**Background**

Public vocational colleges are fitting out robot training cells and buy by tender. They need a six-axis industrial robot arm on its own riser, with a two-finger gripper and a suction cup for handling exercises. Learners program it and make mistakes. College technicians maintain it with ordinary workshop tools. The control cabinet is bought separately.

**Goals**

- Carry 12 kg at the flange, tool included, with 1.71 m of reach to the wrist centre. The load's centre may lie 150 mm ahead of the flange and 100 mm off its axis.
- Move at 150°/s or more on axes 1 to 3, 300°/s on axes 4 and 5, and 450°/s on axis 6.
- Turn through at least 300° about the vertical.
- Return to a taught point within ±0.1 mm.
- Pick parts of up to 0.5 kg from benches 700 to 900 mm high. A gripped part stays held if the air fails.
- Survive a learner driving axis 1, 2 or 3 into its end at half speed.
- Remember its position through a six-week holiday with the cabinet off.
- Cost no more than €18,000 to make, without cabinet, at 400 a year.

**Constraints**

- Floor space: 750 × 900 mm. The floors already have four M16 bonded sleeves on a 400 × 660 mm rectangle.
- The arm's foot takes four M16 screws on a 270 mm square, to suit other stands. Tool flange: ISO 9409-1-50-4-M6.
- Arm without riser: at most 250 kg, for a workshop crane.
- Supply: 200 V three-phase, 24 V and 6 bar air. Protection: IP54.
- The maker is a medium-sized machine builder with machining, sheet metal, welding and assembly. It buys from foundries, forges, moulders, extruders, platers, heat treaters and drive suppliers.

## Design

**What 12 kg does to each axis**

The worst pose is the arm stretched out level. I estimate 28 kg for the upper arm, 26 kg for the elbow with its drives, 13 kg for the forearm and 3 kg for the wrist. About axis 2 that gives 9.81 × (28 × 0.35 + 26 × 0.75 + 13 × 1.2 + 3 × 1.55 + 12 × 1.8) = 700 Nm. About axis 3, leaving out the elbow close beside it, that is 9.81 × (13 × 0.45 + 3 × 0.8 + 12 × 1.05) = 205 Nm. The load alone puts 12 × 9.81 × 0.27 = 32 Nm on axis 5 and 12 Nm on axis 6.

The drives give 1,000 Nm on axis 2, 410 on axis 3, 68 on axis 4, 39 on axis 5 and 16 on axis 6. So the arm needs no balancing spring or counterweight, either of which would add mass and another item to service.

The links follow from the reach. Axis 2 stands 160 mm ahead of axis 1, the upper arm is 750 mm long, and the wrist centre lies 790 mm forward and 135 mm above axis 3: 160 + 750 + √(790² + 135²) = 1,711 mm.

**Cables up the middle of axis 1**

A motor on the axis would be simplest, but fifteen cables and an air tube must pass there. Led round the outside, they would need a loop that sweeps through 340°. I use a hollow cycloidal reducer and set its 2 kW motor 102 mm to the side. A 24-tooth pinion drives a 78-tooth gear, so the whole ratio is 3.25 × 36.75 = 119.4. At 195°/s the motor turns at 3,880 rpm, within its 5,000.

The reducer's own bearing carries the robot. I estimate 2,120 Nm of tilt at a normal start or stop against 2,450 allowed, and 2,930 Nm in an emergency stop against 4,900 for a moment.

The lines run loose for 0.7 m between two clamps, so 170° of swing twists them by about 240° per metre. An acetal bush lines the tube's lower mouth.

**A single-sided upper arm**

A fork round the elbow would need two bored cheeks and a second bearing. The cycloidal units on axes 2 and 3 have output bearings of their own, so one arm beside the shoulder can do. Their moment ratings must still be held against axis 1's peak of 1,225 Nm, which tilts them sideways.

It is a hollow A356 casting, about 140 × 84 mm at the shank, with walls of 8 to 10 mm. Axis 2's full peak of 2,500 Nm bends it to about 2,500,000 / 119,000 mm³ = 21 MPa. Iron with the same walls would weigh 2.7 times as much.

Twelve M10 screws hold the arm to the shoulder reducer. At 48 kN each, a head would press on 106 mm² of aluminium with 450 MPa, which is beyond its yield. A 5 mm steel ring under the heads spreads that. The joint slips at about 12 × 48 kN × 0.15 × 0.058 m = 5 kNm, twice the peak.

**A wrist about 90 mm square**

Motors on axes 5 and 6 themselves would stick out by more than 100 mm each. I put two equal 200 W motors inside the forearm, 125 and 200 mm behind axis 5, and bring their drive forward with toothed belts. Axis 5 has a 100:1 strain wave unit. Axis 6 is driven by a cross shaft, a pair of mitre gears and a 50:1 unit. Bending therefore drags axis 6 by one fiftieth, which the controller must correct.

Axis 4 uses a hollow strain wave unit beside an offset 400 W motor, again to leave the middle free for leads.

**Learners will hit the ends**

On axis 1, a fixed stop with pads of useful depth on both faces would leave only about 300° of turn, with nothing in hand. Instead a steel block slides on an M16 bolt between two urethane pads, in a slot of the base. It allows ±170°. A run-in at half speed brings an estimated 190 J, without the motor's full push; a pad takes about 220 J before it is squeezed to half.

On axis 2 a round steel dog meets a urethane buffer at each end. The front one is 32 mm high and takes an estimated 115 to 190 J, against 77 J of motion with the forearm level and 35 J from the arm's weight, with the motor's share on top. Axis 3 has two buffers, 22 mm high.

Axis 2's rear buffer is 58 mm high and in proportion takes 208 to 344 J. An arm stretched out behind has about 84 kg m², so it brings ½ × 84 × 1.53² = 98 J. While it squeezes the buffer by half, its weight adds 700 × 0.029 / 0.19 = 107 J, and the motor its share. A 22 mm buffer would take only 79 to 131 J, against 98 + 40 = 138 J and the motor's share. To make room for the height, the arm leans back 80° instead of 90°.

**A riser that brings the robot back to its points**

With the fingers pointing down, the wrist centre is about 360 mm above the bench, so at 1,060 to 1,260 mm. A mounting face at 500 mm puts axis 2 at 930 mm, and all those heights are in easy reach.

The column is two folded channels of 6 mm steel between 20 mm plates. The top is faced after welding, because welding pulls it out of flat. In an emergency stop, each of two foot screws takes 2,930 / (2 × 0.27) = 5.4 kN.

The given anchors fall under the plinth cover. A wider floor plate with its anchors outside the cover can't use those sleeves, so a long key reaches them through plugged 22 mm holes. Two dowels locate the foot, and two of the four plinth posts are pinned at both ends.

**Castings, plate and gears at 400 a year**

Die-casting tools for housings this large don't pay at this volume, and welded housings need more hours per robot. Base, turret, arm, elbow, forearm and wrist are sand cast, most with 1.2° of draft, then bored where reducers sit. The base is plain cast iron. The turret is ductile iron, since it carries the stop's dog and the shoulder. Guards are laser-cut and folded.

The cap over motor 3 is the exception. A box 178 mm deep with sloping corners would need many seams in sheet, so it is moulded in PC-ABS.

The gears of axes 1 and 4 are hobbed and case-hardened with unground flanks, to save a costly step. They need 0.2 mm of backlash a pair. On axis 1 that is 0.2 / 78 / 36.75 × 1,711 = 0.12 mm at full reach, from one side to the other.

**The hand, its air and the holidays**

The gripper, cup and valves are bought. The gripper keeps 40 N without air: 2 × 0.2 × 40 = 16 N of friction against 4.9 N of weight. The 25 mm cup lifts about 29 N at 0.6 bar of vacuum.

An AA lithium cell in the base keeps the encoders counting. Six weeks at 0.3 mA use 0.3 Ah of about 2.4.

**Putting it together and getting back in**

Reducer 1, with its gear, goes into the turret from below. The base is bolted on from underneath and the pair is lowered onto the riser. Motors 1 and 2, the upper arm, the pre-built elbow and the forearm follow. The harness runs outside the upper arm under a cover.

The wrist motors leave through windows behind the side covers; coiled leads let them be unplugged outside. Both wrist motors are alike, which saves a college one spare.

**Check against the brief**

- Load of 12 kg with the given offsets: the rated torque covers it at rest on every axis. The output bearings of the two small wrist reducers are to be checked against their moment ratings, then tested.
- Reach: met, 1,711 mm.
- Speed: met, at 195, 175, 180, 360, 360 and 550°/s. At 360°/s motor 5 runs at its limit of 6,000 rpm; 300°/s needs 5,000.
- Turn: met, 338°, as the controller halts a degree short of each stop.
- Repeatability of ±0.1 mm: to be tested. The backlash above uses much of it, so the lost motion of all six axes must be worked out first.
- Benches and 0.5 kg parts: met at rest. A loss of air during a fast move is to be tested. A part on the cup relies on a check valve if air fails.
- Run-ins at half speed: missed on axes 1 and 2 if the motor keeps pushing, and to be tested at both ends of axes 1 to 3. At axis 2's rear end, 98 + 107 = 205 J and the motor's share meet a buffer for 208 to 344 J. At rated torque that share is 1,000 × 0.029 / 0.19 = 153 J, and the sum of 358 J is too much. So are 77 + 35 + 84 = 196 J at the front end, against 115 to 190, and on axis 1 about 156 J of motion and 570 × 0.027 / 0.148 = 104 J, against 220. Axis 3 has no sum yet. Before release the buffers must grow, or the cabinet must cut the drive at first contact. The test must also show that so tall a buffer doesn't lean over.
- Six-week memory: met by the sum above.
- Floor space: met by the plate, 640 × 800 mm. The connector hood overhangs the plate by 73 mm, above it. If the sleeves lie in the middle of the 750 mm, it passes the edge by 18 mm, and the anchor holes in plate and plinth cover must move that far towards the hood; the buyer must say where they lie.
- Anchors, foot and tool flange: met in size. An emergency stop pulls each of two sleeves with about 2,930 / (2 × 0.4) = 3.7 kN; what they bear is to be asked of the buyer.
- Ordinary tools: keys and spanners do for the screws. Zeroing takes a pin gauge for axes 1 to 5 and another gauge for axis 6, which aren't in the model yet and must come with the robot.
- Mass: estimated at 195 to 215 kg against 250, to be weighed. Lifting by crane: missed. For lifting, the shoulder motor's guard and its bracket come off, and one sling leg passes motor 2 by only 2 mm. All three legs also run into the folded elbow before they meet at the hook. Eye bolts and sling must be laid out anew before release, so that no loaded wire touches the motor or the arm, even when the robot tilts. That takes the centre of gravity in the lifting pose, and from it the places of eyes and hook; the model doesn't have this layout yet.
- Supply: met. IP54: gaskets, lip seals and O-rings are provided; to be tested.
- Cost: not costed; suppliers' prices are needed before release. Sand castings, folded sheet, unground gears and bought drives serve it.
- The twisting cables' life is also to be tested.

design.py (build123d, millimetres) builds the pieces and their assembly, and ends with product, the parts list, where each made piece names the folder of its shop programs. Its other words: bodies: what moves as one, the first standing still; joins: how the copies of a body hold; joints: a tree, each at 0 in the pose drawn; stops: copies that meet at the end of a range; couples: gears, screws, belts and cables; cables: drawn only; order: each copy with the way it comes from, and how far; show: about six seconds of the product at work; stands: false if it is held, hung or bolted down; mounted: what a wall, door or bench holds; yearly: how many are made in a year; spec: the ratings, loads, sizes and flows of such a product; drives: what moves each axis; tools: tool points with their payload; unit: two parts of one bought reducer or screw; tolerances: datums, sizes and fits that matter, by piece. Part 1 of 5:

FILE: design.py
"""Six-axis industrial arm, 12 kg at 1.71 m, on its riser, with a gripper and a suction cup."""
import math
from dataclasses import dataclass, replace
from functools import cache

from build123d import *


# ---------------------------------------------------------------- axes
MOUNT_Z = 500  # mounting face above the floor
SHOULDER_X, SHOULDER_Z = 160, 430
ARM_LENGTH = 750
ROLL_Z = 135  # forearm axis above the elbow
FOREARM_LENGTH = 790
FLANGE_X = 100
SWING_RANGE, SHOULDER_RANGE, ELBOW_RANGE = (-170, 170), (-80, 155), (-192, 82)
ROLL_RANGE, BEND_RANGE, TWIST_RANGE = (-200, 200), (-125, 125), (-360, 360)

X, Y, Z = Vector(1, 0, 0), Vector(0, 1, 0), Vector(0, 0, 1)
FLOOR = Pos(0, 0, 0)
BASE = Pos(0, 0, MOUNT_Z)
ARM = BASE * Pos(SHOULDER_X, 0, SHOULDER_Z)
ELBOW = ARM * Pos(0, 0, ARM_LENGTH)
WRIST = ELBOW * Pos(FOREARM_LENGTH, 0, ROLL_Z)
TOOL = WRIST * Pos(FLANGE_X, 0, 0)
FRAMES = {"base": BASE, "turret": BASE, "upper arm": ARM, "elbow": ELBOW, "forearm": WRIST, "wrist": WRIST, "tool": TOOL, "left jaw": TOOL, "right jaw": TOOL}

# ---------------------------------------------------------------- shop standards
DRAFT = 1.2
PLAY = 0.02  # a side, off each pilot
WIDE_SEAT = 0.04  # more on the diameter of a seat over 180 across, which is milled on a circle
LEAD = 0.5  # lead-in chamfer
EDGE_BREAK = 0.5  # on the rims of plates that are too large to tumble; the large castings and the plinth cover are dressed by hand before they are painted
GASKET = 1  # drawn as cut; the screws squeeze it to 0.8
PITCH = {3: 0.5, 4: 0.7, 5: 0.8, 6: 1, 8: 1.25, 10: 1.5, 12: 1.75, 16: 2}
CLEARANCE = {3: 3.4, 4: 4.5, 5: 5.5, 6: 6.6, 8: 9, 10: 11, 12: 13.5, 16: 18}
COUNTERBORE = {3: 6.5, 4: 8, 5: 10, 6: 12, 8: 15, 10: 18, 12: 20, 16: 32}
HEAD = {3: 5.5, 4: 7, 5: 8.5, 6: 10, 8: 13, 10: 16, 12: 18, 16: 24}
SOCKET = {3: 2.5, 4: 3, 5: 4, 6: 5, 8: 6, 10: 8, 12: 10, 16: 14}
WASHER = {5: (5.3, 10, 1), 16: (17, 30, 3)}  # ISO 7089
SHEAR_PIN, LOCATING_PIN = (8, 20), (5, 12)  # ISO 8734, hardened, and ISO 2338; half of a pin stands in each piece
DIAMOND_LAND, DIAMOND_FLANK = 0.25, 30  # a diamond pin only clocks: its two lands, a share of its diameter wide, give 0.08 each way toward the pilot or round pin
DOWEL_POSITION = 0.02  # zone of the holes where two round dowels go in at once
ZERO_HOLE = (5, 6)  # axes 1 to 5 have such holes on both sides of the joint; the pins of a mastering gauge enter them at 0 degrees
DRILL_POINT, JIG_POINT = 140, 118
UP = (Align.CENTER, Align.CENTER, Align.MIN)


def at(origin, way=Z, x=None):
    """A place whose z points along way."""
    return Plane(origin, x or (Y if abs(way.X) > 0.5 else X), way).location


def point(place, *spot):
    return (place * Pos(*spot)).position


def heading(place, way=Z):
    return point(place, way) - place.position


def ring(place, pcd, count, z=0, start=0):
    return [point(place * Pos(0, 0, z) * spot, 0, 0, 0) for spot in PolarLocations(pcd / 2, count, start).local_locations]


def grid(xs, ys, zs):
    return [Vector(x, y, z) for x in xs for y in ys for z in zs]


def both(size, middle=0):
    return (middle - size, middle + size)


@dataclass
class Holes:
    """Like holes: their mouths, and the way that these look. kind: drill, flat, ream or tap."""
    mouths: list
    way: Vector
    d: float
    depth: float
    kind: str = "drill"
    pitch: float = 0
    drilled: float = 0  # depth of the drill under a tap or reamer
    tip: float = DRILL_POINT

    def on(self, place):
        back = place.inverse()
        return replace(self, mouths=[point(back, p) for p in self.mouths], way=heading(back, self.way))

    def section(self):
        r = self.d / 2
        if self.kind == "flat":
            return [(0, 0), (r, 0), (r, -self.depth), (0, -self.depth)]
        core = {"drill": r, "ream": r - 0.1, "tap": r - self.pitch / 2}[self.kind]
        under = [(core, -self.depth), (core, -self.drilled)] if self.drilled else []
        return [(0, 0), (r, 0), (r, -self.depth), *under, (0, -(self.drilled or self.depth) - core / math.tan(math.radians(self.tip / 2)))]


def tapped(mouths, way, size, depth, pitch=None, drilled=None):
    pitch = pitch or PITCH[size]
    return Holes(mouths, way, size, depth, "tap", pitch, drilled or depth + 2 * pitch)


def reamed(mouths, way, d, depth):
    return Holes(mouths, way, d, depth, "ream", drilled=depth + 1)


def in_jig(holes):
    """Reamed holes as a jig makes them: to the drill's full depth."""
    return replace(holes, drilled=0, tip=JIG_POINT)


def spot_faces(seats, way, d, depth):
    return Holes([p + way * depth for p in seats], way, d, depth, "flat")


def pin_holes(mouths, way, pin, through=0):
    """Holes for dowels that stand across a joint face, which looks along way."""
    return reamed(mouths, way, pin[0], through + 1 if through else pin[1] / 2)


def zero_holes(mouths, way):
    return reamed(mouths, way, *ZERO_HOLE)


def ports(seats, way, drilled, thread=10, sunk=3):
    """Seats and threads of DIN 908 M10x1 grease plugs."""
    return [spot_faces(seats, way, 17, sunk)] * bool(sunk) + [tapped(seats, way, 10, thread, 1, drilled)]


def on(place, *holes):
    return [h.on(place) for h in holes]


SCREW_PLACES, WASHER_PLACES, SCREWS_OF = {}, {size: [] for size in WASHER}, {body: [] for body in FRAMES}


class Screws:
    """A screwed joint: where its threads begin, the way to the heads, and the thickness that they clamp.
    Cap screws are class 12.9. Every thread takes locking adhesive, which also seals those that are tapped through."""

    def __init__(self, body, mouths, way, size, length, grip, kind="Cap screw", washer=False):
        self.mouths, self.way, self.size, self.length, self.grip = mouths, way, size, length, grip
        self.under_head, self.washers = grip + (WASHER[size][2] if washer else 0), []
        if washer:
            self.washers = [f"Washer M{size}-{len(WASHER_PLACES[size]) + k + 1}" for k in range(len(mouths))]
            WASHER_PLACES[size] += [FRAMES[body] * at(p + way * grip, way) for p in mouths]
        places = SCREW_PLACES.setdefault((kind, size, length), [])
        self.names = [f"{kind} M{size}x{length}-{len(places) + k + 1}" for k in range(len(mouths))]
        places += [FRAMES[body] * at(p + way * self.under_head, way) for p in mouths]
        SCREWS_OF[body] += self.names + self.washers

    def threads(self, through=None):
        return tapped(self.mouths, self.way, self.size, (through or self.length - self.under_head) + 2 * PITCH[self.size])

    def clear(self, back=False):
        if back:
            return Holes(self.mouths, -self.way, CLEARANCE[self.size], self.grip + 1)
        return Holes([p + self.way * self.grip for p in self.mouths], self.way, CLEARANCE[self.size], self.grip + 1)

    def sunk(self, depth):
        return spot_faces([p + self.way * self.grip for p in self.mouths], self.way, COUNTERBORE[self.size], depth)


@dataclass(frozen=True)
class Motor:
    """AC servo with shaft seal, key, brake and encoder, IP67 with its plugs in; 5,000 rpm at most, 6,000 with a 60 flange.
    The flange face is z = 0, the shaft points to +z and the sockets to +y."""
    name: str
    side: float
    flange: float
    stator: float
    brake: float
    encoder: float
    spigot: float
    pilot: float
    pcd: float
    screw: int
    shaft: float
    reach: float
    key: float
    end_screw: int
    socket: float
    grams: float
    spigot_seal: bool = False  # the O-ring lies round the spigot where the flange has no room for it

    def o_ring(self):
        """Its inner diameter, and the height of its middle."""
        return (self.spigot - 2 * GROOVE_DEPTH, self.pilot / 2) if self.spigot_seal else (self.spigot + 2, -GROOVE_DEPTH / 2)

    def key_top(self):
        return self.shaft / 2 + 0.4 * self.key

    def sockets(self):
        """Middles of the power and the encoder socket."""
        return [Vector(0, (self.side + self.socket) / 2, -self.stator - z) for z in (self.brake / 2, self.brake + self.encoder / 2)]


@dataclass(frozen=True)
class Reducer:
    """Closed unit with its own output bearing. The flange's face on the input side is z = 0, the output looks to +z."""
    name: str
    ratio: float
    od: float
    flange: float
    pcd: float
    count: int
    screw: int
    body: float
    depth: float
    out_d: float
    out_z: float
    out_pcd: float
    out_count: int
    out_screw: int
    input_d: float
    grams: tuple
    out_seal: float = 0  # O-rings close the flange, and the output face round this diameter
    pin_pcd: float = 0  # a dowel hole in the output face, between two screws
    sunk: float = 0  # depth of the counterbores in the flange

    def pin(self, place=FLOOR):
        return ring(place, self.pin_pcd, 1, self.out_z, 180 / self.out_count)


@dataclass
class Panel:
    """A flat of a folded sheet. A flange hangs on the edge a to b of its parent, to the left of it; its x runs along that edge."""
    outline: list
    holes: tuple = ()
    windows: tuple = ()
    flanges: tuple = ()
    a: tuple = None
    b: tuple = None
    angle: float = 90
    radius: float = None


def box(x0, x1, y0, y1, r=0):
    return [(x0, y0, r), (x1, y0, r), (x1, y1, r), (x0, y1, r)]


def flange(a, b, length, angle=90, **more):
    return Panel(box(0, math.dist(a, b), 0, length), a=a, b=b, angle=angle, **more)


def pierced(place, *joints):
    return [(p.X, p.Y, h.d) for h in on(place, *(j.clear() for j in joints)) for p in h.mouths]


# ---------------------------------------------------------------- drives
SWING_MOTOR = Motor("AC servo motor 2 kW 200 V, 6.4 N m, 130 flange, 24 V brake, 17 bit absolute encoder, PTC thermal protector, IP67", 130, 12, 128, 42, 32, 110, 6, 145, 8, 22, 58, 6, 8, 18, 9800)
SHOULDER_MOTOR = replace(SWING_MOTOR, name="AC servo motor 3 kW 200 V, 9.5 N m, 130 flange, 24 V brake, 17 bit absolute encoder, PTC thermal protector, IP67", stator=140, grams=12000)
ELBOW_MOTOR = Motor("AC servo motor 1.5 kW 200 V, 4.8 N m, 100 flange, 24 V brake, 17 bit absolute encoder, PTC thermal protector, IP67", 100, 10, 106, 34, 28, 95, 6, 115, 6, 19, 45, 6, 6, 16, 5900, True)  # IEC 60072 F115
ROLL_MOTOR = Motor("AC servo motor 400 W 200 V, 1.27 N m, 60 flange, 24 V brake, 17 bit absolute encoder, PTC thermal protector, IP67", 60, 7, 76, 28, 22, 50, 3, 70, 4, 14, 25, 5, 5, 9, 1700)
WRIST_MOTOR = Motor("AC servo motor 200 W 200 V, 0.64 N m, 60 flange, 24 V brake, 17 bit absolute encoder, PTC thermal protector, IP67", 60, 6, 58, 28, 22, 50, 3, 70, 4, 11, 28, 4, 0, 9, 1300)
SWING_REDUCER = Reducer(  # the stretched arm with 12 kg tilts it by 2120 N m at a start or stop, and by 2930 in an emergency stop
    "cycloidal reducer, hollow, size 100, 36.75 to 1, 980 N m, main bearing for 2450 N m of tilt, 4900 for a moment", 36.75, 250, 20, 230, 14, 10, 199, 37, 182, 33, 150, 12, 10, 76, (5400, 13100, 1000), 98, sunk=10)
SHOULDER_REDUCER = Reducer("cycloidal reducer, size 100, 141 to 1, 1000 N m", 141, 210, 22, 194, 12, 8, 172, 28, 150, 42, 116, 12, 10, 36, (4600, 7900, 500), 58, 88)
ELBOW_REDUCER = Reducer("cycloidal reducer, size 42, 121 to 1, 412 N m", 121, 160, 18, 148, 12, 6, 130, 26, 112, 36, 84, 12, 8, 32, (2300, 3700, 300), 46, 66)
ROLL_REDUCER = Reducer("strain wave reducer, hollow-shaft unit 32, 50 to 1, 76 N m, crossed roller bearing for 580 N m", 50, 147, 11, 132, 12, 5, 115, 32.5, 97, 25, 72, 12, 5, 52, (1620, 2250, 490), 56)
BEND_REDUCER = Reducer("strain wave reducer, full-length unit 20 with keyed input shaft, 100 to 1, 40 N m", 100, 88, 8, 79, 12, 3, 70, 10, 58, 32, 36, 12, 4, 16, (490, 650, 90))
TWIST_REDUCER = Reducer("strain wave reducer, unit 17 with keyed input shaft, 50 to 1, 16 N m", 50, 78, 7, 69, 8, 3, 60, 22, 50, 26, 22, 6, 4, 14, (320, 410, 60))
OUTPUT_PROUD = 4  # an output stands out of its case
CORD, GROOVE_WIDTH, GROOVE_DEPTH = 2, 2.8, 1.5  # O-rings in the flange faces
SWING_MODULE, SWING_TEETH = 2, (24, 78)
ROLL_MODULE, ROLL_TEETH = 1.5, (30, 48)
BACKLASH = 0.1  # off each gear of a pair, which leaves 0.27 of centre distance for quench growth, run-out and the bores; the flanks are finish-hobbed before hardening, not ground
MITRE_MODULE, MITRE_TEETH, MITRE_BACK, MITRE_BORE, MITRE_HUB, MITRE_SCREW_Z = 1.5, 24, 34, 12, 24, 27
BELT_PITCH, BELT_WIDTH, PULLEY_TEETH, BELT_LENGTHS = 5, 9, 20, (350, 500)
PULLEY_Y, PULLEY_HUB, PULLEY_HUB_D, PULLEY_LENGTH = 76, 8, 24, 20
HUB_KEY, KEY_SEAT, KEYWAY_DEPTH = (4, 16), 2.5, 1.8  # DIN 6885 A, in each pulley and mitre gear; a set screw bears on it
MITRE_SHIM = (12.1, 18, 0.5)  # DIN 988, behind each mitre gear; its thickness is picked to set the mesh
GEAR_BEARING, TRUNNION_BEARING, SHAFT_BEARING = (70, 90, 10), (40, 52, 7), (12, 28, 8)
GEAR_SEATS, TRUNNION_SEATS, SHAFT_SEATS = [(d + on_shaft, outer - in_seat) for (d, outer, _), on_shaft, in_seat in ((GEAR_BEARING, 0.02, -0.02), (TRUNNION_BEARING, -0.02, 0.01), (SHAFT_BEARING, 0.01, 0))]  # shafts m5, housings K7 and H7, clearance C3; the trunnion, g6, floats in its bearing
GEAR_FLOAT = 1  # the gear bearing's outer ring slides in its bore, and ends so far short of the shoulder
SHAFT_FLOAT = 0.05  # the spacer between the cross shaft's inner rings is so much longer than the land between the outer ones; the mitre gears' thrust seats the nearer bearing
SWING_SEAL, ROLL_SEAL, TRUNNION_SEAL, SHAFT_SEAL, FLANGE_SEAL = (60, 80, 8), (32, 45, 7), (40, 52, 7), (16, 30, 7), (60, 72, 7)
SWING_SEAL_LEAD, ROLL_SEAL_LEAD = (56.1, 6), (29.2, 4)  # DIN 3760 cones that open a lip: small diameter, length

# ---------------------------------------------------------------- riser
PLATE = 20
FLOOR_PLATE, PLINTH, RISER_FOOT, RISER_TOP, COLUMN = (640, 800), (610, 760), (550, 630), (490, 460), (450, 310)
PLINTH_Z, PLINTH_SHEET, PLINTH_SLOPE, COLUMN_SHEET = 110, 2, 40, 6
RISER_SEAT, RISER_FACING, SEAT_BREAK, RISER_FIXTURE = 410, 1, 0.3, grid(both(160), both(218), [0])  # a band across the top is faced after welding, held by four holes beside it
POST_D, POST_LENGTH, POST_SPIGOT = 60, PLINTH_Z - PLATE, (50, PLINTH_SHEET + 0.5)  # the spigots pass through the plinth cover, so the bolts clamp only steel
RISER_BOLTS = Screws("base", grid(both(240), both(280), [PLATE - MOUNT_Z]), Z, 16, 130, PLINTH_Z, washer=True)
POST_PIN = X * 17  # a dowel hole in each end of a post, in line; two posts are pinned to floor plate and riser, so that the robot comes back to its taught points
FLOOR_PINS, RISER_PINS = ([point(BASE, p + POST_PIN + Z * z) for p in RISER_BOLTS.mouths[::3]] for z in (0, POST_LENGTH))
ANCHORS, ANCHOR_ACCESS = grid(both(200), both(330), [0]), 22  # M16 socket screws in bonded sleeves; a long 14 mm key reaches each through a plugged hole in the plinth cover
RISER_SPARE_HOLES = [(0, p.Y, CLEARANCE[16]) for p in RISER_BOLTS.mouths[:2]]
LOCATOR = (120, 40, 20)
LOCATOR_AT = Pos(-130, -181, 0)
LOCATOR_SCREWS = Screws("base", [point(LOCATOR_AT, x, 0, 0) for x in both(35)], Z, 10, 35, LOCATOR[2])

# ---------------------------------------------------------------- base, from the middle of its mounting face
FOOT, FOOT_HEIGHT, BASE_WALL = 320, 22, 9
DRUM_R, DRUM_Z, NECK_Z, SKIRT_R = 146, 140, 153, SWING_REDUCER.od / 2  # the grey flange of reducer 1 lies bare between drum and skirt
DECK_Z, DECK_UNDER, DECK_PILOT, WELL_Z = 130, 112, 3, 136
SUMP_PLUG, SUMP_HOLE = Vector(19, 130, 122), Vector(19, 32, DECK_Z)  # grease goes in under reducer 1, and leaves by the turret's roof
BASE_ZERO, TURRET_ZERO = Vector(0, -138, 133), Vector(0, -130, 172)
BOX_BACK, BOX_FRONT, BOX_HALF, BOX_Z, BOX_SEAM_Z = -290, -174, 142, 177, 110
HATCH_Y, HATCH_HALF, HATCH_Z = -166, 65, 116
BOX_WINDOW, HATCH_WINDOW = (-112, 112, 48, 150), (-46, 46, 24, 96)
FOOT_BOLTS = Screws("base", grid(both(135), both(135), [0]), Z, 16, 40, FOOT_HEIGHT - 2, washer=True)
FOOT_DOWELS, JACK_HOLES = grid([145], both(95), [0]), grid(both(100), both(147), [0])
PANEL_SHEET, HOOD_SHEET, COVER_SHEET = 5, 3, 2
CONNECTOR_PLATE_AT = at((BOX_BACK - GASKET, 0, 0), -X, -Y)
CONNECTOR_PLATE = box(-134, 134, 28, 171, 8)
CONNECTOR_PLATE_SCREWS = Screws("base", grid([BOX_BACK], (-122, 0, 122), (39, 160)), -X, 5, 12, PANEL_SHEET + GASKET)
INLET, INLET_WINDOW, INLET_HOLES = (43, 113, 28), (35, 86), (32, 103)  # size 16B panel housing
INLETS_AT = [CONNECTOR_PLATE_AT * Pos(x, 76, PANEL_SHEET) * Rot(0, 0, 90) for x in both(58)]
INLET_SCREWS = Screws("base", [point(p, q) for p in INLETS_AT for q in grid(both(INLET_HOLES[0] / 2), both(INLET_HOLES[1] / 2), [0])], -X, 4, 8, 4)
AIR_INLET_AT = CONNECTOR_PLATE_AT * Pos(0, 128, PANEL_SHEET)
LOCK_WASHER, LUG_THICK, LUG_LENGTH = (4.3, 8, 0.5), 0.8, 16
EARTH_AT = at((BOX_BACK - GASKET, -80, 128), X)
EARTH_SCREW = Screws("base", [EARTH_AT.position], X, 4, 6, LOCK_WASHER[2] + LUG_THICK)
DECK_EARTH_AT = Rot(0, 0, 165) * at((68, 0, DECK_UNDER), -Z)
DECK_EARTH_SCREW = Screws("base", [DECK_EARTH_AT.position], -Z, 4, 8, EARTH_SCREW.grip)
HOOD_REACH, HOOD_DROP = 97, 72
HOOD_SCREWS = Screws("base", grid([BOX_BACK + 12], (-105, -35, 35, 105), [BOX_Z]), Z, 5, 10, HOOD_SHEET, "Button screw")
HATCH_AT = at((0, HATCH_Y - GASKET, 0), -Y)
HATCH = box(-HATCH_HALF, HATCH_HALF, 3, HATCH_Z, 6)
HATCH_SCREWS = Screws("base", grid(both(54), [HATCH_Y], (14, 105)), -Y, 5, 10, COVER_SHEET + GASKET, "Button screw")
BOARD, BOARD_HOLES, STANDOFF, STANDOFF_D = (84, 62, 1.6), grid(both(37), both(26), [0]), 8, 4.2
CELL_AT, CELL_PEGS = Vector(-26, -14), ((2.75, 6), (49.25, -6))  # AA holder, from its plus pin
BOARD_AT = at((0, HATCH_Y - GASKET - COVER_SHEET + STANDOFF, 60), Y)
BOARD_SCREWS = Screws("base", [point(BOARD_AT, p) for p in BOARD_HOLES], Y, 3, 5, BOARD[2])
SWING_REDUCER_AT = at((0, 0, DECK_Z + SWING_REDUCER.out_z), -Z)
SWING_TUBE_AT, SWING_TUBE_LENGTH, SWING_TUBE_BORE, SWING_TUBE_FLANGE = Pos(0, 0, DECK_UNDER), 158, 54, (90, 5)
BUSH_BORE, BUSH_LENGTH, BUSH_TIGHT, BUSH_MOUTH = 50, 20, 0.08, (65, 8)  # lines that tube's lower mouth
CABLE_CLAMP = (58, 16, 3)  # split rubber: seat, length, collar; one is in the connector box, one on the turret
CLAMP_PEG, CLAMP_PEG_AT = (4, 6), (X * 34).rotate(Axis.Z, -60)  # under an ear of its collar: it sets the holes in line with the cables, and takes their twist
CABLE_BRACKET_Z, CABLE_BRACKET_HALF, BASE_CLAMP = 50, 36, Vector(-193, 0, 92)
CABLE_BRACKET_SCREWS = Screws("base", grid([BOX_BACK - GASKET], [0], (76, 94)), X, 5, 8, HOOD_SHEET, "Button screw")
BEND = 3  # a cable's least radius, in diameters
BUNDLE = {  # the cables through axis 1: diameter, hole in the clamps (x, y on the turret), and end at the connector plate (y, z)
    "power 1": (12, (-9.5, -15.5), (55, 68)), "encoder 1": (6, (-21, -3), (-20, 60)), "power 2": (14, (5.5, -16.5), (44, 85)), "encoder 2": (6, (19, 9.5), (-42, 89)),
    "power 3": (10, (-1, -4), (35, 76)), "encoder 3": (6, (1, 20), (-45, 83)), "power 4": (7, (8.5, 0), (28, 88)), "encoder 4": (6, (-3, 13.5), (-24, 77)),
    "power 5": (7, (-11, -2), (42, 64)), "encoder 5": (6, (-7.5, 19.5), (-40, 75)), "power 6": (7, (-5.5, 5), (21, 79)), "encoder 6": (6, (7, 15.5), (-28, 89)),
    "user": (9, (-13, 12.5), (-26, 69)), "air": (6, (11, 8.5), (0, AIR_INLET_AT.position.Z)), "arm earth": (4, (-15.5, 4), (25, 74)), "elbow earth": (4, (4, 6), (19, 88)),
}
HARNESS_START = Vector(-2, 7.5)  # middle of the twelve that go on up the arm in one sleeve
SLACK_LOOP = [*(Vector(x, y, 48) for x, y in ((0, 0), (130, -29), (79, 82), (-25, 104))), Vector(-136, 0, BASE_CLAMP.Z)]  # corners of their way round the drum
SLACK_RADII = (51, 40, 63, 96, 69)
SWING_TUBE_SCREWS = Screws("base", ring(SWING_TUBE_AT, 76, 4), -Z, 5, 12, SWING_TUBE_FLANGE[1])
BUFFER, BUFFER_HOLES, BUFFER_SLEEVE, SLEEVE_TIGHT = (38, 32, 22), grid(both(9), [6], [0]), (5.3, 8, 6), 0.2  # urethane, 95 Shore A; the screws tighten on steel sleeves
# The stop of axis 1 slides on a bolt between two urethane pads, in a slot of the neck. A run-in at half speed brings 190 J; a pad takes 220 before it is squeezed to half,
# and the dog's tongue then lies flat on the stop
SWING_STOP, SWING_PAD, SWING_PAD_SQUEEZE, SWING_SLOT = (32, 33, 50), (32, 28), 0.3, (40, 140)
SWING_PAD_LENGTH = (SWING_SLOT[1] - SWING_STOP[1]) / 2 + SWING_PAD_SQUEEZE
SWING_STOP_X, SWING_SLOT_Z, GUIDE_HEIGHT, GUIDE_HOLE = -148, 122, 15, 16.5
SWING_STOP_AT = Pos(SWING_STOP_X, 0, SWING_SLOT_Z)


def buffer_screws(body, place):
    return Screws(body, [point(place, p) for p in BUFFER_HOLES], heading(place), 5, 16, BUFFER_SLEEVE[2], washer=True)


def case_screws(body, unit, place, length):
    return Screws(body, ring(place, unit.pcd, unit.count, start=180 / unit.count), heading(place), unit.screw, length, unit.flange - unit.sunk)


def output_screws(body, unit, place, length, grip):
    return Screws(body, ring(place, unit.out_pcd, unit.out_count, unit.out_z), heading(place), unit.out_screw, length, grip)


def motor_screws(body, motor, place, length):
    return Screws(body, ring(place, motor.pcd, 4, start=45), -heading(place), motor.screw, length, motor.flange)


GUIDE_BOLT = Screws("base", [point(SWING_STOP_AT, 0, -SWING_SLOT[1] / 2, GUIDE_HEIGHT)], Y, 16, 180, SWING_SLOT[1] + 24)  # only snug: it guides, and clamps nothing
SWING_OUTPUT_SCREWS = output_screws("base", SWING_REDUCER, SWING_REDUCER_AT, 35, DECK_Z - DECK_UNDER)

# ---------------------------------------------------------------- turret, from the same origin
SKIRT_Z, TABLE_UNDER, TURRET_PARTING, TABLE_Z = SWING_REDUCER_AT.position.Z, 200, 213, 230
GEAR_ROOM_R, GEAR_ROOM_Z, GEAR_BEARING_Z, TURRET_BOSS_Z = 88, 238, 242, 266
SWING_SEAL_Z = GEAR_BEARING_Z + GEAR_BEARING[2] + GEAR_FLOAT + SWING_SEAL[2] + 1  # its back
CHIMNEY_R, CHIMNEY_Z = 39, 290  # holds the upper cable clamp, which also shuts the tube of axis 1
SWING_MOTOR_Y, SWING_MOTOR_Z = -SWING_MODULE * sum(SWING_TEETH) / 2, 295
RING_R, RING_Y, RING_RECESS, WEB_Y = 125, (12, 84), (104, 22), 66
SHOULDER_MOTOR_Y, SHOULDER_SEAT_Y, SHOULDER_PAD = -5, 52, 133
GUSSET_FOOT, GUSSET_LEAN, GUSSET_LENGTH, GUSSET_THICK = 165, 36, 150, 16
EYES = grid(both(103), [-167], [TABLE_Z - 2])  # for a sling of 6 mm wire legs, 1 m long; the shoulder motor's guard and its bracket come off for it. Not fit for lifting yet: the legs run into the folded elbow, so eyes and sling must be laid out anew
FAR_EYE = Vector(0, 131, TABLE_Z - 2)  # third leg of the sling; the robot is lifted with axis 2 upright and axis 3 at -165 degrees
GATE_D, TURRET_GATE = 24, Vector(0, 155, TURRET_PARTING)  # stub of the ingate
SWING_MOTOR_AT = at((0, SWING_MOTOR_Y, SWING_MOTOR_Z), -Z, -X)
SHOULDER_MOTOR_AT = at((SHOULDER_X, SHOULDER_MOTOR_Y, SHOULDER_Z), Y)
SHOULDER_REDUCER_AT = at((SHOULDER_X, SHOULDER_SEAT_Y, SHOULDER_Z), Y)
SWING_INPUT_D, SWING_INPUT_Z, SWING_INPUT_PCD, SWING_BORE = 106, 47, 90, 64
SWING_GEAR_AT, SWING_GEAR_WIDTH, GEAR_PILOT = Pos(0, 0, SWING_REDUCER_AT.position.Z + SWING_INPUT_Z), 22, 3
SWING_CASE_SCREWS = case_screws("turret", SWING_REDUCER, SWING_REDUCER_AT, 25)
SHOULDER_CASE_SCREWS = case_screws("turret", SHOULDER_REDUCER, SHOULDER_REDUCER_AT, 35)
SWING_MOTOR_SCREWS = motor_screws("turret", SWING_MOTOR, SWING_MOTOR_AT, 25)
SHOULDER_MOTOR_SCREWS = motor_screws("turret", SHOULDER_MOTOR, SHOULDER_MOTOR_AT, 25)
SWING_DOG, SWING_TONGUE = (30, 92, 14), (14, 44)
SWING_DOG_AT = at((147, 0, TABLE_UNDER), -Z)
SWING_DOG_SCREWS = Screws("turret", [point(SWING_DOG_AT, 0, y, 0) for y in both(33)], -Z, 8, 25, SWING_DOG[2])
SWING_DOG_PINS = [point(SWING_DOG_AT, 0, y, 0) for y in both(21)]
DOG_R, DOG_D, DOG_LENGTH, DOG_SEAT, DOG_BOSS = 190, 44, 36, 12, (56, 3)  # the seat takes the shear off its screw
FRONT_STOP, REAR_STOP = [Vector(SHOULDER_X + DOG_R * math.sin(math.radians(a)), RING_Y[1] - BUFFER[1] / 2, SHOULDER_Z + DOG_R * math.cos(math.radians(a))) for a in SHOULDER_RANGE[::-1]]
STOP_Y = 50  # inner face of both stop lugs
REAR_BUFFER_HEIGHT = 58  # the arm stretched out behind brings the most
SHOULDER_BUFFER_AT = at(REAR_STOP - Z * (DOG_D / 2 + REAR_BUFFER_HEIGHT), Z, -X)  # its screws lie beside the dog's path
SHOULDER_BUFFER_SCREWS = buffer_screws("turret", SHOULDER_BUFFER_AT)
FRONT_BUFFER_HEIGHT = 32
FRONT_BUFFER_AT = Pos(FRONT_STOP) * Rot(0, SHOULDER_RANGE[1] - 90, 0) * at(-Z * (DOG_D / 2 + FRONT_BUFFER_HEIGHT), Z, -X)  # square to the dog's path
FRONT_BUFFER_SCREWS = buffer_screws("turret", FRONT_BUFFER_AT)
RING_PLUG, RECESS_PLUG = Vector(SHOULDER_X + 119, 36, SHOULDER_Z + 42), Vector(SHOULDER_X + 78, RING_RECESS[1] - 10, SHOULDER_Z - 18)
RING_CHANNEL = (82, 30, 9)  # cast past the reducer's spigot, from the ring's plug to the grease room: distance from axis 2, angle, radius
ROOF_PLUG = Vector(-68, 20, 248)
RING_ZERO, RING_HOLE_WAY = Vector(SHOULDER_X + RING_R + 3, 39, SHOULDER_Z + 4), X.rotate(Axis.Y, 30)
SWING_GUARD_HALF, SWING_GUARD_Y, SWING_GUARD_Z, SWING_GUARD_BEND = 70, (-178, -50), (305, 515), 12
SWING_GUARD_SCREWS = Screws("turret", grid(both(82), both(18, SWING_MOTOR_Y), [SWING_MOTOR_Z]), Z, 5, 10, COVER_SHEET, "Button screw")
GUARD_HALF, GUARD_Y, GUARD_Z, GUARD_STEP = SHOULDER_PAD / 2 + COVER_SHEET, (-231, -12), (322, 500), (-94, 362)
GUARD_SPACER = 20  # motor 2 draws out over the bracket
BRACKET_SCREWS = Screws("turret", grid([108], both(18, SWING_MOTOR_Y), [SWING_MOTOR_Z]), Z, 6, 35, GUARD_SPACER + PANEL_SHEET)
GUARD_END_SCREWS = Screws("turret", grid(both(36, SHOULDER_X), [GUARD_Y[0] + COVER_SHEET], [339]), -Y, 5, 8, COVER_SHEET, "Button screw")
GUARD_FRONT_SCREWS = Screws("turret", grid([SHOULDER_X + SHOULDER_PAD / 2], (-195, -115), [339]), X, 5, 8, COVER_SHEET, "Button screw")
HARNESS_D, CLIP_R, CLIP_WIDTH, CLIP_LEG, CLIP_HOLE = 36, 21, 12, 3, 26
CLIP_PLATE, CLIP_PLATE_AT = [(-88, 351, 6), (-9, 351, 4), (-9, 375, 4), (-76, 375, 6), (-106, 405, 6), (-106, 456, 4), (-132, 456, 4), (-132, 395, 6)], at((0, STOP_Y, 0), -Y)
CLIP_PLATE_SCREWS = Screws("turret", grid(both(11, REAR_STOP.X), [STOP_Y], [362]), -Y, 6, 14, PANEL_SHEET)
TURRET_CLIP_AT = at((-119, STOP_Y - PANEL_SHEET, 422), -Y, Z)
TURRET_CLIP_SCREW = Screws("turret", [point(TURRET_CLIP_AT, CLIP_HOLE, 0, 0)], -Y, 5, 8, CLIP_LEG, "Button screw")
GUARD_TAB_SCREW = Screws("turret", grid([SHOULDER_X + SHOULDER_PAD / 2], [3], [373]), X, 5, 8, COVER_SHEET, "Button screw")

# ---------------------------------------------------------------- upper arm, from axis 2
ARM_Y, ARM_PARTING, ARM_HUB_Y, ARM_HEAD_Y, ARM_WALL = (88, 172), 144, 184, 154, 8
ARM_HUB_R, ARM_HEAD_R, ARM_HALF = 113, 80, 70
ARM_TAPER = Plane((0, ARM_Y[1], 600), z_dir=(-Y).rotate(Axis.X, 12))  # the outer face falls to the head
ARM_HOLE_D = 42
ARM_POCKETS = ((0, 94, 115), (ARM_LENGTH, 64, 111))  # height, radius, floor
ARM_BUFFER_WALL = 20  # takes the threads of the elbow buffers
ARM_WINDOWS = (250, 390, 530)  # core windows under the harness cover
ELBOW_SEAT_Y = 56
ELBOW_REDUCER_AT = at((0, ELBOW_SEAT_Y, 0), Y)
OUTPUTS_AT = [at((0, SHOULDER_SEAT_Y, 0), Y), Pos(0, 0, ARM_LENGTH) * ELBOW_REDUCER_AT]
OUTPUT_PINS = SHOULDER_REDUCER.pin(OUTPUTS_AT[0]) + ELBOW_REDUCER.pin(OUTPUTS_AT[1])
PRESSURE_RINGS, PRESSURE_RING_THICK = ((94, 138), (64, 104)), 5  # steel under the heads of the output screws: bore, diameter
PRESSURE_RINGS_AT = [at((0, floor - 2, z), Y) for z, r, floor in ARM_POCKETS]
SHOULDER_OUTPUT_SCREWS = output_screws("upper arm", SHOULDER_REDUCER, OUTPUTS_AT[0], 40, 19 + PRESSURE_RING_THICK)
ELBOW_OUTPUT_SCREWS = output_screws("upper arm", ELBOW_REDUCER, OUTPUTS_AT[1], 35, 17 + PRESSURE_RING_THICK)
ARM_GATE = Vector(0, ARM_PARTING, -ARM_HUB_R - 1)
DOG_AT = at((0, ARM_Y[0] + DOG_SEAT, DOG_R), -Y)
DOG_SCREW = Screws("upper arm", [DOG_AT.position], -Y, 12, 45, 23)
ARM_BUFFER_X, ARM_BUFFER_Z = 68, 642
ELBOW_BUFFERS_AT = [at((s * ARM_BUFFER_X, 94, ARM_BUFFER_Z), X * s, -Z * s) for s in (1, -1)]
ELBOW_BUFFER_SCREWS = [buffer_screws("upper arm", p) for p in ELBOW_BUFFERS_AT]
DUCT_Z, DUCT_HALF, DUCT_BRIM, DUCT_HEIGHT = (186, 596), 34, 60, 45
DUCT_SCREWS = Screws("upper arm", grid(both(52), [ARM_Y[1]], (270, 500)), Y, 5, 10, COVER_SHEET, "Button screw")
ARM_CLIPS_AT = [at((0, ARM_Y[1], z), Y) for z in (DUCT_Z[0] + 10, DUCT_Z[1] - 10)]  # they hold the harness clear of the cover's ends
ARM_CLIP_SCREWS = Screws("upper arm", [point(p, CLIP_HOLE, 0, 0) for p in ARM_CLIPS_AT], Y, 5, 10, CLIP_LEG, "Button screw")
ARM_PLUGS = [p.position for p in PRESSURE_RINGS_AT]
DUCT_EARTH_AT = at((-22, ARM_Y[1], 312), Y, Z)  # the cover is bare under its screws, which earth it from the arm
DUCT_EARTH_SCREW = Screws("upper arm", [DUCT_EARTH_AT.position], Y, 4, 8, EARTH_SCREW.grip)

# ---------------------------------------------------------------- elbow, from axis 3
BARREL_R, BARREL_Y, RIB_Y = 90, (-20, 84), (-62, 58)
GEAR_CASE_X, GEAR_CASE_Y, GEAR_CASE_Z = 112, (-100, 64), (92, 197)
ROLL_BARREL_R, ROLL_FLANGE_R, ROLL_SEAT_X = 69, 75, 176
ROLL_MOTOR_Y = -ROLL_MODULE * sum(ROLL_TEETH) / 2
LUG_SIDE, LUG_END, LUG_ANGLE = 42, 112, 90 + sum(ELBOW_RANGE) / 2  # the stop lug meets each buffer flat, across its whole width
LUG_SPREAD = 90 + LUG_ANGLE - ELBOW_RANGE[1]
LUG_R = (ARM_BUFFER_X + BUFFER[2] - (ELBOW_BUFFERS_AT[0].position.Y - BUFFER[1] / 2) * math.tan(math.radians(DRAFT))) / math.sin(math.radians(LUG_SPREAD))
ELBOW_MOTOR_AT = at((0, BARREL_Y[0], 0), Y, -Z)
ROLL_AXIS = at((0, 0, ROLL_Z), X)
ROLL_MOTOR_AT = at((GEAR_CASE_X, ROLL_MOTOR_Y, ROLL_Z), X)
ROLL_REDUCER_AT = ROLL_AXIS * Pos(0, 0, ROLL_SEAT_X)
ROLL_INPUT_D, ROLL_INPUT_Z, ROLL_INPUT_PCD, ROLL_BORE, ROLL_GEAR_WIDTH = 54, 37, 45, 36, 12
ROLL_GEAR_AT = ROLL_REDUCER_AT * Pos(0, 0, -ROLL_INPUT_Z) * Rot(180, 0, 0)
ROLL_FLANGE_AT, ROLL_FLANGE_THICK, FOREARM_PILOT, FOREARM_PLAY = ROLL_REDUCER_AT * Pos(0, 0, ROLL_REDUCER.out_z), 9, (84, 3), 0.05
ROLL_TUBE_LENGTH, ROLL_TUBE_BORE, ROLL_TUBE_SEAT, ROLL_TUBE_TIGHT, ROLL_TUBE_COLLAR = 108, 27, 33, 0.05, (38, 3)  # an M12 plug passes it beside three leads
ELBOW_CASE_SCREWS = case_screws("elbow", ELBOW_REDUCER, ELBOW_REDUCER_AT, 30)
ROLL_CASE_SCREWS = case_screws("elbow", ROLL_REDUCER, ROLL_REDUCER_AT, 20)
ELBOW_MOTOR_SCREWS = motor_screws("elbow", ELBOW_MOTOR, ELBOW_MOTOR_AT, 20)
ROLL_MOTOR_SCREWS = motor_screws("elbow", ROLL_MOTOR, ROLL_MOTOR_AT, 14)
ROLL_OUTPUT_SCREWS = output_screws("forearm", ROLL_REDUCER, WRIST.inverse() * ELBOW * ROLL_REDUCER_AT, 20, ROLL_FLANGE_THICK + FOREARM_PILOT[1])
ROLL_PLUGS = grid([143], [GEAR_CASE_Y[0] + 5], both(19, ROLL_Z))
BARREL_PLUG = Vector(3 - BARREL_R, 12, 0)
BARREL_ZERO, ROLL_ZERO_WAY = Vector(0, 44, -BARREL_R), Z.rotate(Axis.X, -30)
CAP, CAP_CORNER, CAP_LENGTH, CAP_WALL, CAP_EAR, CAP_DRAFT = (150, 140), 24, 178, 2.5, 4, 1
CAP_BROW, CAP_REBATE = 36, (60, -30, -52)  # the upper front chamfer begins so high; the rebate under the front: x, top, bottom
CAP_FILLET, CAP_NOTCH_LEAN = 1.5, 3  # at the roots of ears and notches; the notches' edges lean, as the mould shuts beside them
CAP_AT = at((0, BARREL_Y[0], 0), -Y)
CAP_SCREWS = Screws("elbow", [*grid([88], [RIB_Y[0]], (-14, 16)), Vector(-82, BARREL_Y[0], 0)], -Y, 5, 12, CAP_EAR, washer=True)
HOUSING_BACK, HOUSING_Y, HOUSING_TOP, HOUSING_WALL, HOUSING_FLANGE = -60, (-102, 66), 212, 5, 10
HOUSING_SCREWS = Screws("elbow", [Vector(GEAR_CASE_X, y, z) for y, z in ((46, 179), (48, 110), (-82, 179), (-34, 181))], -X, 6, 20, HOUSING_FLANGE - 2)
HOUSING_BLANKS, CASE_BLANK = (Screws("elbow", mouths, -Y, 4, 6, 0) for mouths in (  # they shut the threads for a user's cable holders
    grid([HOUSING_BACK + 9], [HOUSING_Y[0]], (108, 194)), grid([GEAR_CASE_X + 8], [GEAR_CASE_Y[0]], [108])))
ENTRY_AT, ENTRY_HOLE, ENTRY_FLANGE, ENTRY_MOUTH, ENTRY_BEND = Pos(18, 26, HOUSING_TOP), 40, (50, 66, 5), Vector(48, 0, 35), 34  # the harness leaves forward, into the sector that the upper arm never sweeps
ENTRY_SCREWS = Screws("elbow", [point(ENTRY_AT, 0, y, 0) for y in both(27)], Z, 5, 12, ENTRY_FLANGE[2])
DROP_HOLE, DROP_CABLES = (-32, -42, 36), ((-4, BUNDLE["power 3"][0]), (6, BUNDLE["encoder 3"][0]))  # motor 3's plugs pass this hole, and a split grommet shuts it round the cables (x, diameter)
CAP_NOTCH, CAP_DRAIN = (24, 32), (6, 2)  # both are open to the cap's rim, so that it draws off without the cables
REAR_PLATE_X, REAR_PLATE = HOUSING_BACK - GASKET, box(-HOUSING_Y[1], -HOUSING_Y[0], GEAR_CASE_Z[0] + 1, HOUSING_TOP - 3, 9)
REAR_PLATE_AT = at((REAR_PLATE_X, 0, 0), -X, -Y)
REAR_PLATE_SCREWS = Screws("elbow", [Vector(HOUSING_BACK, y, z) for y, z in ((-88, 198), (52, 198), (-88, 106), (20, 103))], -X, 5, 14, PANEL_SHEET + GASKET)
# The leads of motors 5 and 6 end in M12 plugs (IEC 61076-2-111 for power, -101 for the encoders); their sockets face the rear opening, with a finger's room round each
PLUG_BRACKET_AT, PLUG_BRACKET, PLUG_BRACKET_FOOT = at((22, 0, 0), X), (-7, HOUSING_Y[1] - HOUSING_WALL, 115, 173), 24
SOCKETS_AT = [PLUG_BRACKET_AT * at(p, -Z) for p in grid((6, 38), (128, 160), [0])]  # power and encoder of motor 5, then of motor 6
SOCKET_THREAD, SOCKET_NOSE, SOCKET_BACK, SOCKET_NUT = (16, 1.5), 9, 19, (19, 4)
PLUG_THREAD, PLUG_NOSE, PLUG_D, PLUG_LENGTH = (12, 1), 8, 16, 42
PLUG_BRACKET_SCREWS = Screws("elbow", grid([42], [PLUG_BRACKET[1]], (128, 160)), Y, 4, 10, HOUSING_WALL)
USER_PLUG, USER_PLUG_AT = (36, 76, 62), REAR_PLATE_AT * Pos(60, 136, PANEL_SHEET)
USER_PLUG_SCREWS = Screws("elbow", [point(USER_PLUG_AT, 0, y, 0) for y in both(33)], -X, 4, 8, 4)
ARM_EARTH_AT = at((REAR_PLATE_X, -22, 116), X, Z)
ARM_EARTH_SCREW = Screws("elbow", [ARM_EARTH_AT.position], X, 4, 6, EARTH_SCREW.grip)
AIR_OUTLET_AT = REAR_PLATE_AT * Pos(60, 190, PANEL_SHEET)
STAND, STAND_AT = (60, 44), Pos(18, -30, HOUSING_TOP)  # square bar: side, length
VALVE_PLATE, VALVE_PLATE_THICK, VALVE_PLATE_Z = (-140, 135, -80, 48), 8, HOUSING_TOP + STAND[0]
STAND_SCREWS = Screws("elbow", [point(STAND_AT, p) for p in grid(both(18), both(13), [0])], Z, 6, 75, STAND[0] + VALVE_PLATE_THICK)
BAR_Z, BAR_THICK, BAR_WIDTH, BAR_PAD = VALVE_PLATE_Z + VALVE_PLATE_THICK, 12, 40, (44, 92)
BAR_SCREWS = Screws("elbow", grid([120], both(10), [BAR_Z]), Z, 6, 20, BAR_THICK)
HOSE_D, CLAMP_R, CLAMP_HEIGHT, CLAMP_WIDTH, CLAMP_EAR = 26, 34, 46, 36, (44, 8)
CLAMPS_AT, CLAMP_HOLES = [Pos(x, 0, BAR_Z + BAR_THICK) for x in (76, 450)], grid([0], both(24), [0])
CLAMP_SCREWS = [Screws("elbow", [point(p, q) for q in CLAMP_HOLES], -Z, 6, length, grip) for p, length, grip in zip(CLAMPS_AT, (30, 20), (BAR_THICK + VALVE_PLATE_THICK, BAR_THICK))]
VALVES, VALVES_AT = (62, 96, 80), Pos(-42, -22, BAR_Z)
VALVE_SLICES, VALVE_WIDTH = (-27, -9, 9, 27), 16  # the ejector; the valves for vacuum, blow-off and gripper
VALVE_INLET, VALVE_OUTLETS = Vector(VALVES[0] / 2 + 12, 23, 12), grid((-22, -11, 16), [-44], [17])  # mouths: supply; gripper shut, gripper open, vacuum
TERMINALS, TERMINALS_AT = (52, 96, 38), Pos(-108, -22, BAR_Z)
VALVE_SCREWS = Screws("elbow", [point(p, 0, y, 0) for p in (VALVES_AT, TERMINALS_AT) for y in both(42)], Z, 4, 12, 6)

# ---------------------------------------------------------------- forearm and wrist, from the wrist centre
FOREARM_BACK, FOREARM_FLANGE = ROLL_SEAT_X + ROLL_REDUCER.out_z + ROLL_FLANGE_THICK - FOREARM_LENGTH, 15
TUBE_R, FOREARM_WALL, FORK_X, FORK_HALF = 46, 6, -87, 46
FLARE = [(-365, 92, 92, 46), (-340, 96, 93, 43), (-305, 116, 96, 35), (-270, 146, 99, 25), (-240, 158, 100, 20)]  # x, width, height, corner
CHEEK_R, CHEEK_BACK, CHEEK_Y, CHEEK_RIM = 56, -246, 84, 11
BELT_ROOM_Y, MOTOR_ROOM_Y, BEND_SEAT_Y = 68, 59, 56
FOREARM_PCD = 128
FOREARM_SCREWS = Screws("forearm", ring(at((FOREARM_BACK, 0, 0), X), FOREARM_PCD, 8), X, 6, 25, 12)
FOREARM_PIN = ring(at((FOREARM_BACK, 0, 0), X), FOREARM_PCD, 1, start=202.5)
SCREW_SEAT = box(57, ROLL_FLANGE_R + 1, FOREARM_SCREWS.grip, FOREARM_SCREWS.grip + 6)  # one ring under all heads (radius, height) for counterbores that no tool reaches
COVER_RIM, COVER_HEIGHT, COVER_STEP, COVER_WALL = 6, 18, 15, 4
COVERS_AT = [at((0, s * (CHEEK_Y + GASKET), 0), Y * s) for s in (-1, 1)]
RIM_R = CHEEK_R - CHEEK_RIM / 2
COVER_SPOTS = [*((-59.5 * k, z) for k in range(5) for z in both(RIM_R)), (RIM_R, 0), (CHEEK_BACK + CHEEK_RIM / 2, 0)]
COVER_SCREWS = [Screws("forearm", [Vector(x, s * CHEEK_Y, z) for x, z in COVER_SPOTS], Y * s, 4, 12, COVER_RIM - 2 + GASKET) for s in (-1, 1)]
BELT_SPANS = [(length - PULLEY_TEETH * BELT_PITCH) / 2 for length in BELT_LENGTHS]
WRIST_MOTORS_AT = [at((-span, s * BELT_ROOM_Y, 0), Y * s, -X * s) for span, s in zip(BELT_SPANS, (-1, 1))]
MOTOR_PLATE, MOTOR_PLATE_SLOTS = (62, 87, 4), grid(both(22), both(37.5), [0])
WRIST_MOTOR_SCREWS = [motor_screws("forearm", WRIST_MOTOR, p, 10) for p in WRIST_MOTORS_AT]
MOTOR_PLATE_SCREWS = [Screws("forearm", [point(p, q) for q in MOTOR_PLATE_SLOTS], heading(p), 4, 12, MOTOR_PLATE[2]) for p in WRIST_MOTORS_AT]
PULLEYS_AT = [at((x, s * PULLEY_Y, 0), Y * s, -X * s) for span, s in zip(BELT_SPANS, (-1, 1)) for x in (-span, 0)]
BEND_REDUCER_AT = at((0, -BEND_SEAT_Y - BEND_REDUCER.flange, 0), Y)
BEND_CASE_SCREWS, BEARING_CAP_SCREWS = [Screws("forearm", ring(at((0, s * BEND_SEAT_Y, 0), Y), BEND_REDUCER.pcd, n, start=15), Y * s, 3, 14, BEND_REDUCER.flange) for s, n in ((-1, 12), (1, 6))]
WRIST_HALF, WRIST_FRONT, WRIST_BORE, WRIST_FLOOR, MITRE_ROOM = 44, 58, 46, -24, 42

CROSS_AXIS, TWIST_AXIS = at((0, 0, 0), Y, -X), at((0, 0, 0), X)
TRUNNION_FLANGE, TRUNNION_END = (68, 7), 66
SHAFT_BEARINGS_Y = (MITRE_BACK + MITRE_SHIM[2], TRUNNION_END - SHAFT_BEARING[2])
SHAFT_SPACER_Y = SHAFT_BEARINGS_Y[0] + SHAFT_BEARING[2]
WRIST_PLUGS_AT = [at((22, 0, s * (WRIST_HALF - 1)), Z * s) for s in (1, -1)]  # inlet and outlet of the mitre gears' room
BEND_ZERO, TWIST_ZERO = (X * RIM_R).rotate(Axis.Y, 38), Vector(46, 0, WRIST_HALF + 1)  # the gauge of axis 6 sits on the tool flange's pilot and dowel
TWIST_REDUCER_AT = TWIST_AXIS * Pos(0, 0, WRIST_FRONT)
BEND_OUTPUT_SCREWS = output_screws("wrist", BEND_REDUCER, BEND_REDUCER_AT, 16, 8)
TRUNNION_SCREWS = Screws("wrist", ring(CROSS_AXIS, 57, 6, WRIST_HALF, 30), Y, 4, 12, TRUNNION_FLANGE[1] - 4)
TWIST_CASE_SCREWS = case_screws("wrist", TWIST_REDUCER, TWIST_REDUCER_AT, 14)
NOSE_LENGTH, NOSE_FLANGE, NOSE_CORNER = 31, 6, 12
NOSE_SCREWS = Screws("wrist", grid([WRIST_FRONT], both(34), both(34)), X, 4, 14, NOSE_FLANGE)

# ---------------------------------------------------------------- tool, from the flange face
FLANGE_D, FLANGE_PCD, FLANGE_RECESS, FLANGE_DOWEL = 63, 50, (31.5, 10), 6  # ISO 9409-1-50-4-M6; 6 of the recess stay free over the screw heads
FLANGE_THICK = FLANGE_X - WRIST_FRONT - TWIST_REDUCER.out_z
TWIST_OUTPUT_SCREWS = output_screws("tool", TWIST_REDUCER, Pos(-FLANGE_X, 0, 0) * TWIST_REDUCER_AT, 12, FLANGE_THICK - FLANGE_RECESS[1])
STEM_LENGTH, STEM_D, STEM_FLANGE, STEM_HEAD_D = 116, 22, 8, 72
STEM_SCREWS = Screws("tool", ring(TWIST_AXIS, FLANGE_PCD, 4), X, 6, 16, STEM_FLANGE)
STEM_DOWEL, FLANGE_PIN = ring(TWIST_AXIS, FLANGE_PCD, 1, start=45), (FLANGE_DOWEL, 12)
BRACKET_THICK, BRACKET_WIDTH, BRACKET_HALF, WING, WING_ANGLE = 12, 76, 54, 80, 48
TOOL_SCREWS = Screws("tool", grid([STEM_LENGTH], both(20), both(20)), X, 6, 14, 6)
TOOL_PINS = ring(TWIST_AXIS, 62, 2, STEM_LENGTH, 22.5)
WINGS_AT = [Pos(STEM_LENGTH + BRACKET_THICK, 0, s * BRACKET_HALF) * Rot(90 - 90 * s, 0, 0) * Rot(0, -WING_ANGLE, 0) * at((0, 0, 0), X, Z) for s in (1, -1)]
CUP_AT, CUP_D, CUP_REACH, CUP_TAIL = WINGS_AT[0] * Pos(54, 0, 0), 25, 76, 52
GRIPPER_AT, GRIPPER, RAIL = WINGS_AT[1] * Pos(60, 0, 0), (34, 60, 62), (24, 96, 12)
GRIPPER_PORTS, THROTTLE_Z = grid([GRIPPER[0] / 2], [-21], (18, 46)), 8
JAW, JAW_Y, JAW_STROKE = (18, 12, 26), 18, 8
GRIPPER_SCREWS = Screws("tool", [point(GRIPPER_AT, 0, y, 0) for y in both(18)], -heading(GRIPPER_AT), 5, 20, BRACKET_THICK)
GRIPPER_PINS = [Vector(s * 9, s * 23) for s in (1, -1)]
JAWS_AT = [GRIPPER_AT * Rot(0, 0, turn) * Pos(0, JAW_Y, GRIPPER[2] + RAIL[2]) for turn in (0, 180)]
FINGER_THICK, FINGER_ROOT, FINGER_LENGTH, FINGER_HOLES = 20, 10, 88, (9, 20)
FINGER_SCREWS = [Screws(body, [point(p, 0, JAW[1] / 2, z) for z in FINGER_HOLES], heading(p, Y), 4, 16, FINGER_ROOT - 1) for body, p in zip(("left jaw", "right jaw"), JAWS_AT)]
TIP_WIDTH, TIP_BACK, TIP_HOOK = 30, 5, 8  # a wider tip hooks over each finger's end
TIP_SCREWS = [Screws(body, [point(p, x, JAW[1] / 2 + FINGER_ROOT, FINGER_LENGTH - 13) for x in both(5.5)], heading(p, Y), 4, 12, TIP_BACK) for body, p in zip(("left jaw", "right jaw"), JAWS_AT)]
SENSORS_AT = [GRIPPER_AT * Rot(0, 0, turn) * Pos(0, GRIPPER[1] / 2, 38) for turn in (0, 180)]  # jaws open, jaws shut
TIE_MOUNTS = [*(point(p, 52, s * BRACKET_WIDTH / 2, -BRACKET_THICK / 2) for p, s in zip(WINGS_AT, (1, -1))), Vector(STEM_LENGTH + BRACKET_THICK / 2, -BRACKET_WIDTH / 2, 6)]
TIE_SCREWS = Screws("tool", TIE_MOUNTS, -Y, 4, 10, 3)
HOSE_CLIPS = grid([STEM_LENGTH + BRACKET_THICK / 2], [BRACKET_WIDTH / 2], (-32, 36))
HOSE_CLIP_SCREWS = Screws("tool", HOSE_CLIPS, Y, 4, 10, 3)

# ---------------------------------------------------------------- screws of the turning parts
for spinning, link in (("swing input", BASE), ("swing rotor", BASE), ("shoulder rotor", BASE), ("elbow rotor", ELBOW), ("roll input", ELBOW), ("roll rotor", ELBOW)):
    FRAMES[spinning], SCREWS_OF[spinning] = link, []
SWING_WASHER, ROLL_WASHER, HUB_OVERHANG, INPUT_WEB = (8.4, 25, 5), (5.3, 20, 2), 1, 14
SWING_GEAR_SCREWS = Screws("swing input", ring(SWING_GEAR_AT, SWING_INPUT_PCD, 6), Z, 5, 25, SWING_GEAR_WIDTH - GEAR_PILOT)
ROLL_GEAR_SCREWS = Screws("roll input", ring(ROLL_GEAR_AT, ROLL_INPUT_PCD, 6), -X, 4, 16, ROLL_GEAR_WIDTH - GEAR_PILOT)


def end_screw(body, motor, place, length, grip, kind="Cap screw"):
    return Screws(body, [point(place, 0, 0, motor.reach)], heading(place), motor.end_screw, length, HUB_OVERHANG + grip, kind)


SWING_END_SCREW = end_screw("swing rotor", SWING_MOTOR, SWING_MOTOR_AT, 25, SWING_WASHER[2])
SHOULDER_END_SCREW = end_screw("shoulder rotor", SHOULDER_MOTOR, SHOULDER_MOTOR_AT, 30, INPUT_WEB)
ELBOW_END_SCREW = end_screw("elbow rotor", ELBOW_MOTOR, ELBOW_MOTOR_AT, 25, INPUT_WEB)
ROLL_END_SCREW = end_screw("roll rotor", ROLL_MOTOR, ROLL_MOTOR_AT, 10, ROLL_WASHER[2], "Button screw")


# ================================================================ features
def corners(points):
    """For each corner (x, y, radius) of an outline: its point, or the start, middle and end of its round."""
    spots, found = [Vector(p[0], p[1]) for p in points], []
    for k, p in enumerate(spots):
        r = points[k][2] if len(points[k]) > 2 else 0
        a, b = (spots[k - 1] - p).normalized(), (spots[(k + 1) % len(spots)] - p).normalized()
        half = math.radians(a.get_angle(b)) / 2
        found.append([p + a * (r / math.tan(half)), p + (a + b).normalized() * (r / math.sin(half) - r), p + b * (r / math.tan(half))] if r else [p])
    return found


def joined(arcs):
    edges = []
    for this, following in zip(arcs, arcs[1:] + arcs[:1]):
        if len(this) == 3:
            edges.append(Edge.make_three_point_arc(*this))
        if (following[0] - this[-1]).length > 1e-5:
            edges.append(Edge.make_line(this[-1], following[0]))
    face = Face(Wire(edges))
    return face if face.normal_at().Z > 0 else -face


def sketch(points):
    """A closed outline through corners (x, y) or (x, y, radius)."""
    return joined(corners(points))


def wrap(circles):
    """An outline drawn anticlockwise round circles (x, y, radius); a negative radius is a hollow."""
    normals, arcs = [], []
    for (x0, y0, r0), (x1, y1, r1) in zip(circles, circles[1:] + circles[:1]):
        normals.append(math.atan2(y1 - y0, x1 - x0) - math.acos((r0 - r1) / math.hypot(x1 - x0, y1 - y0)))
    for k, (x, y, r) in enumerate(circles):
        sweep_angle = (normals[k] - normals[k - 1]) % math.copysign(math.tau, r)
        arcs.append([Vector(x + r * math.cos(a), y + r * math.sin(a)) for a in (normals[k - 1] + sweep_angle * f for f in (0, 0.5, 1))])
    return joined(arcs)


def prism(face, low, high, place=FLOOR):
    return place * Solid.extrude(Pos(0, 0, low) * face, Z * (high - low))


def turned(section, place=FLOOR):
    """A solid of revolution about the z of place, from corners (radius, z)."""
    return place * Solid.revolve(Plane.XZ * sketch(section), 360, Axis.Z)
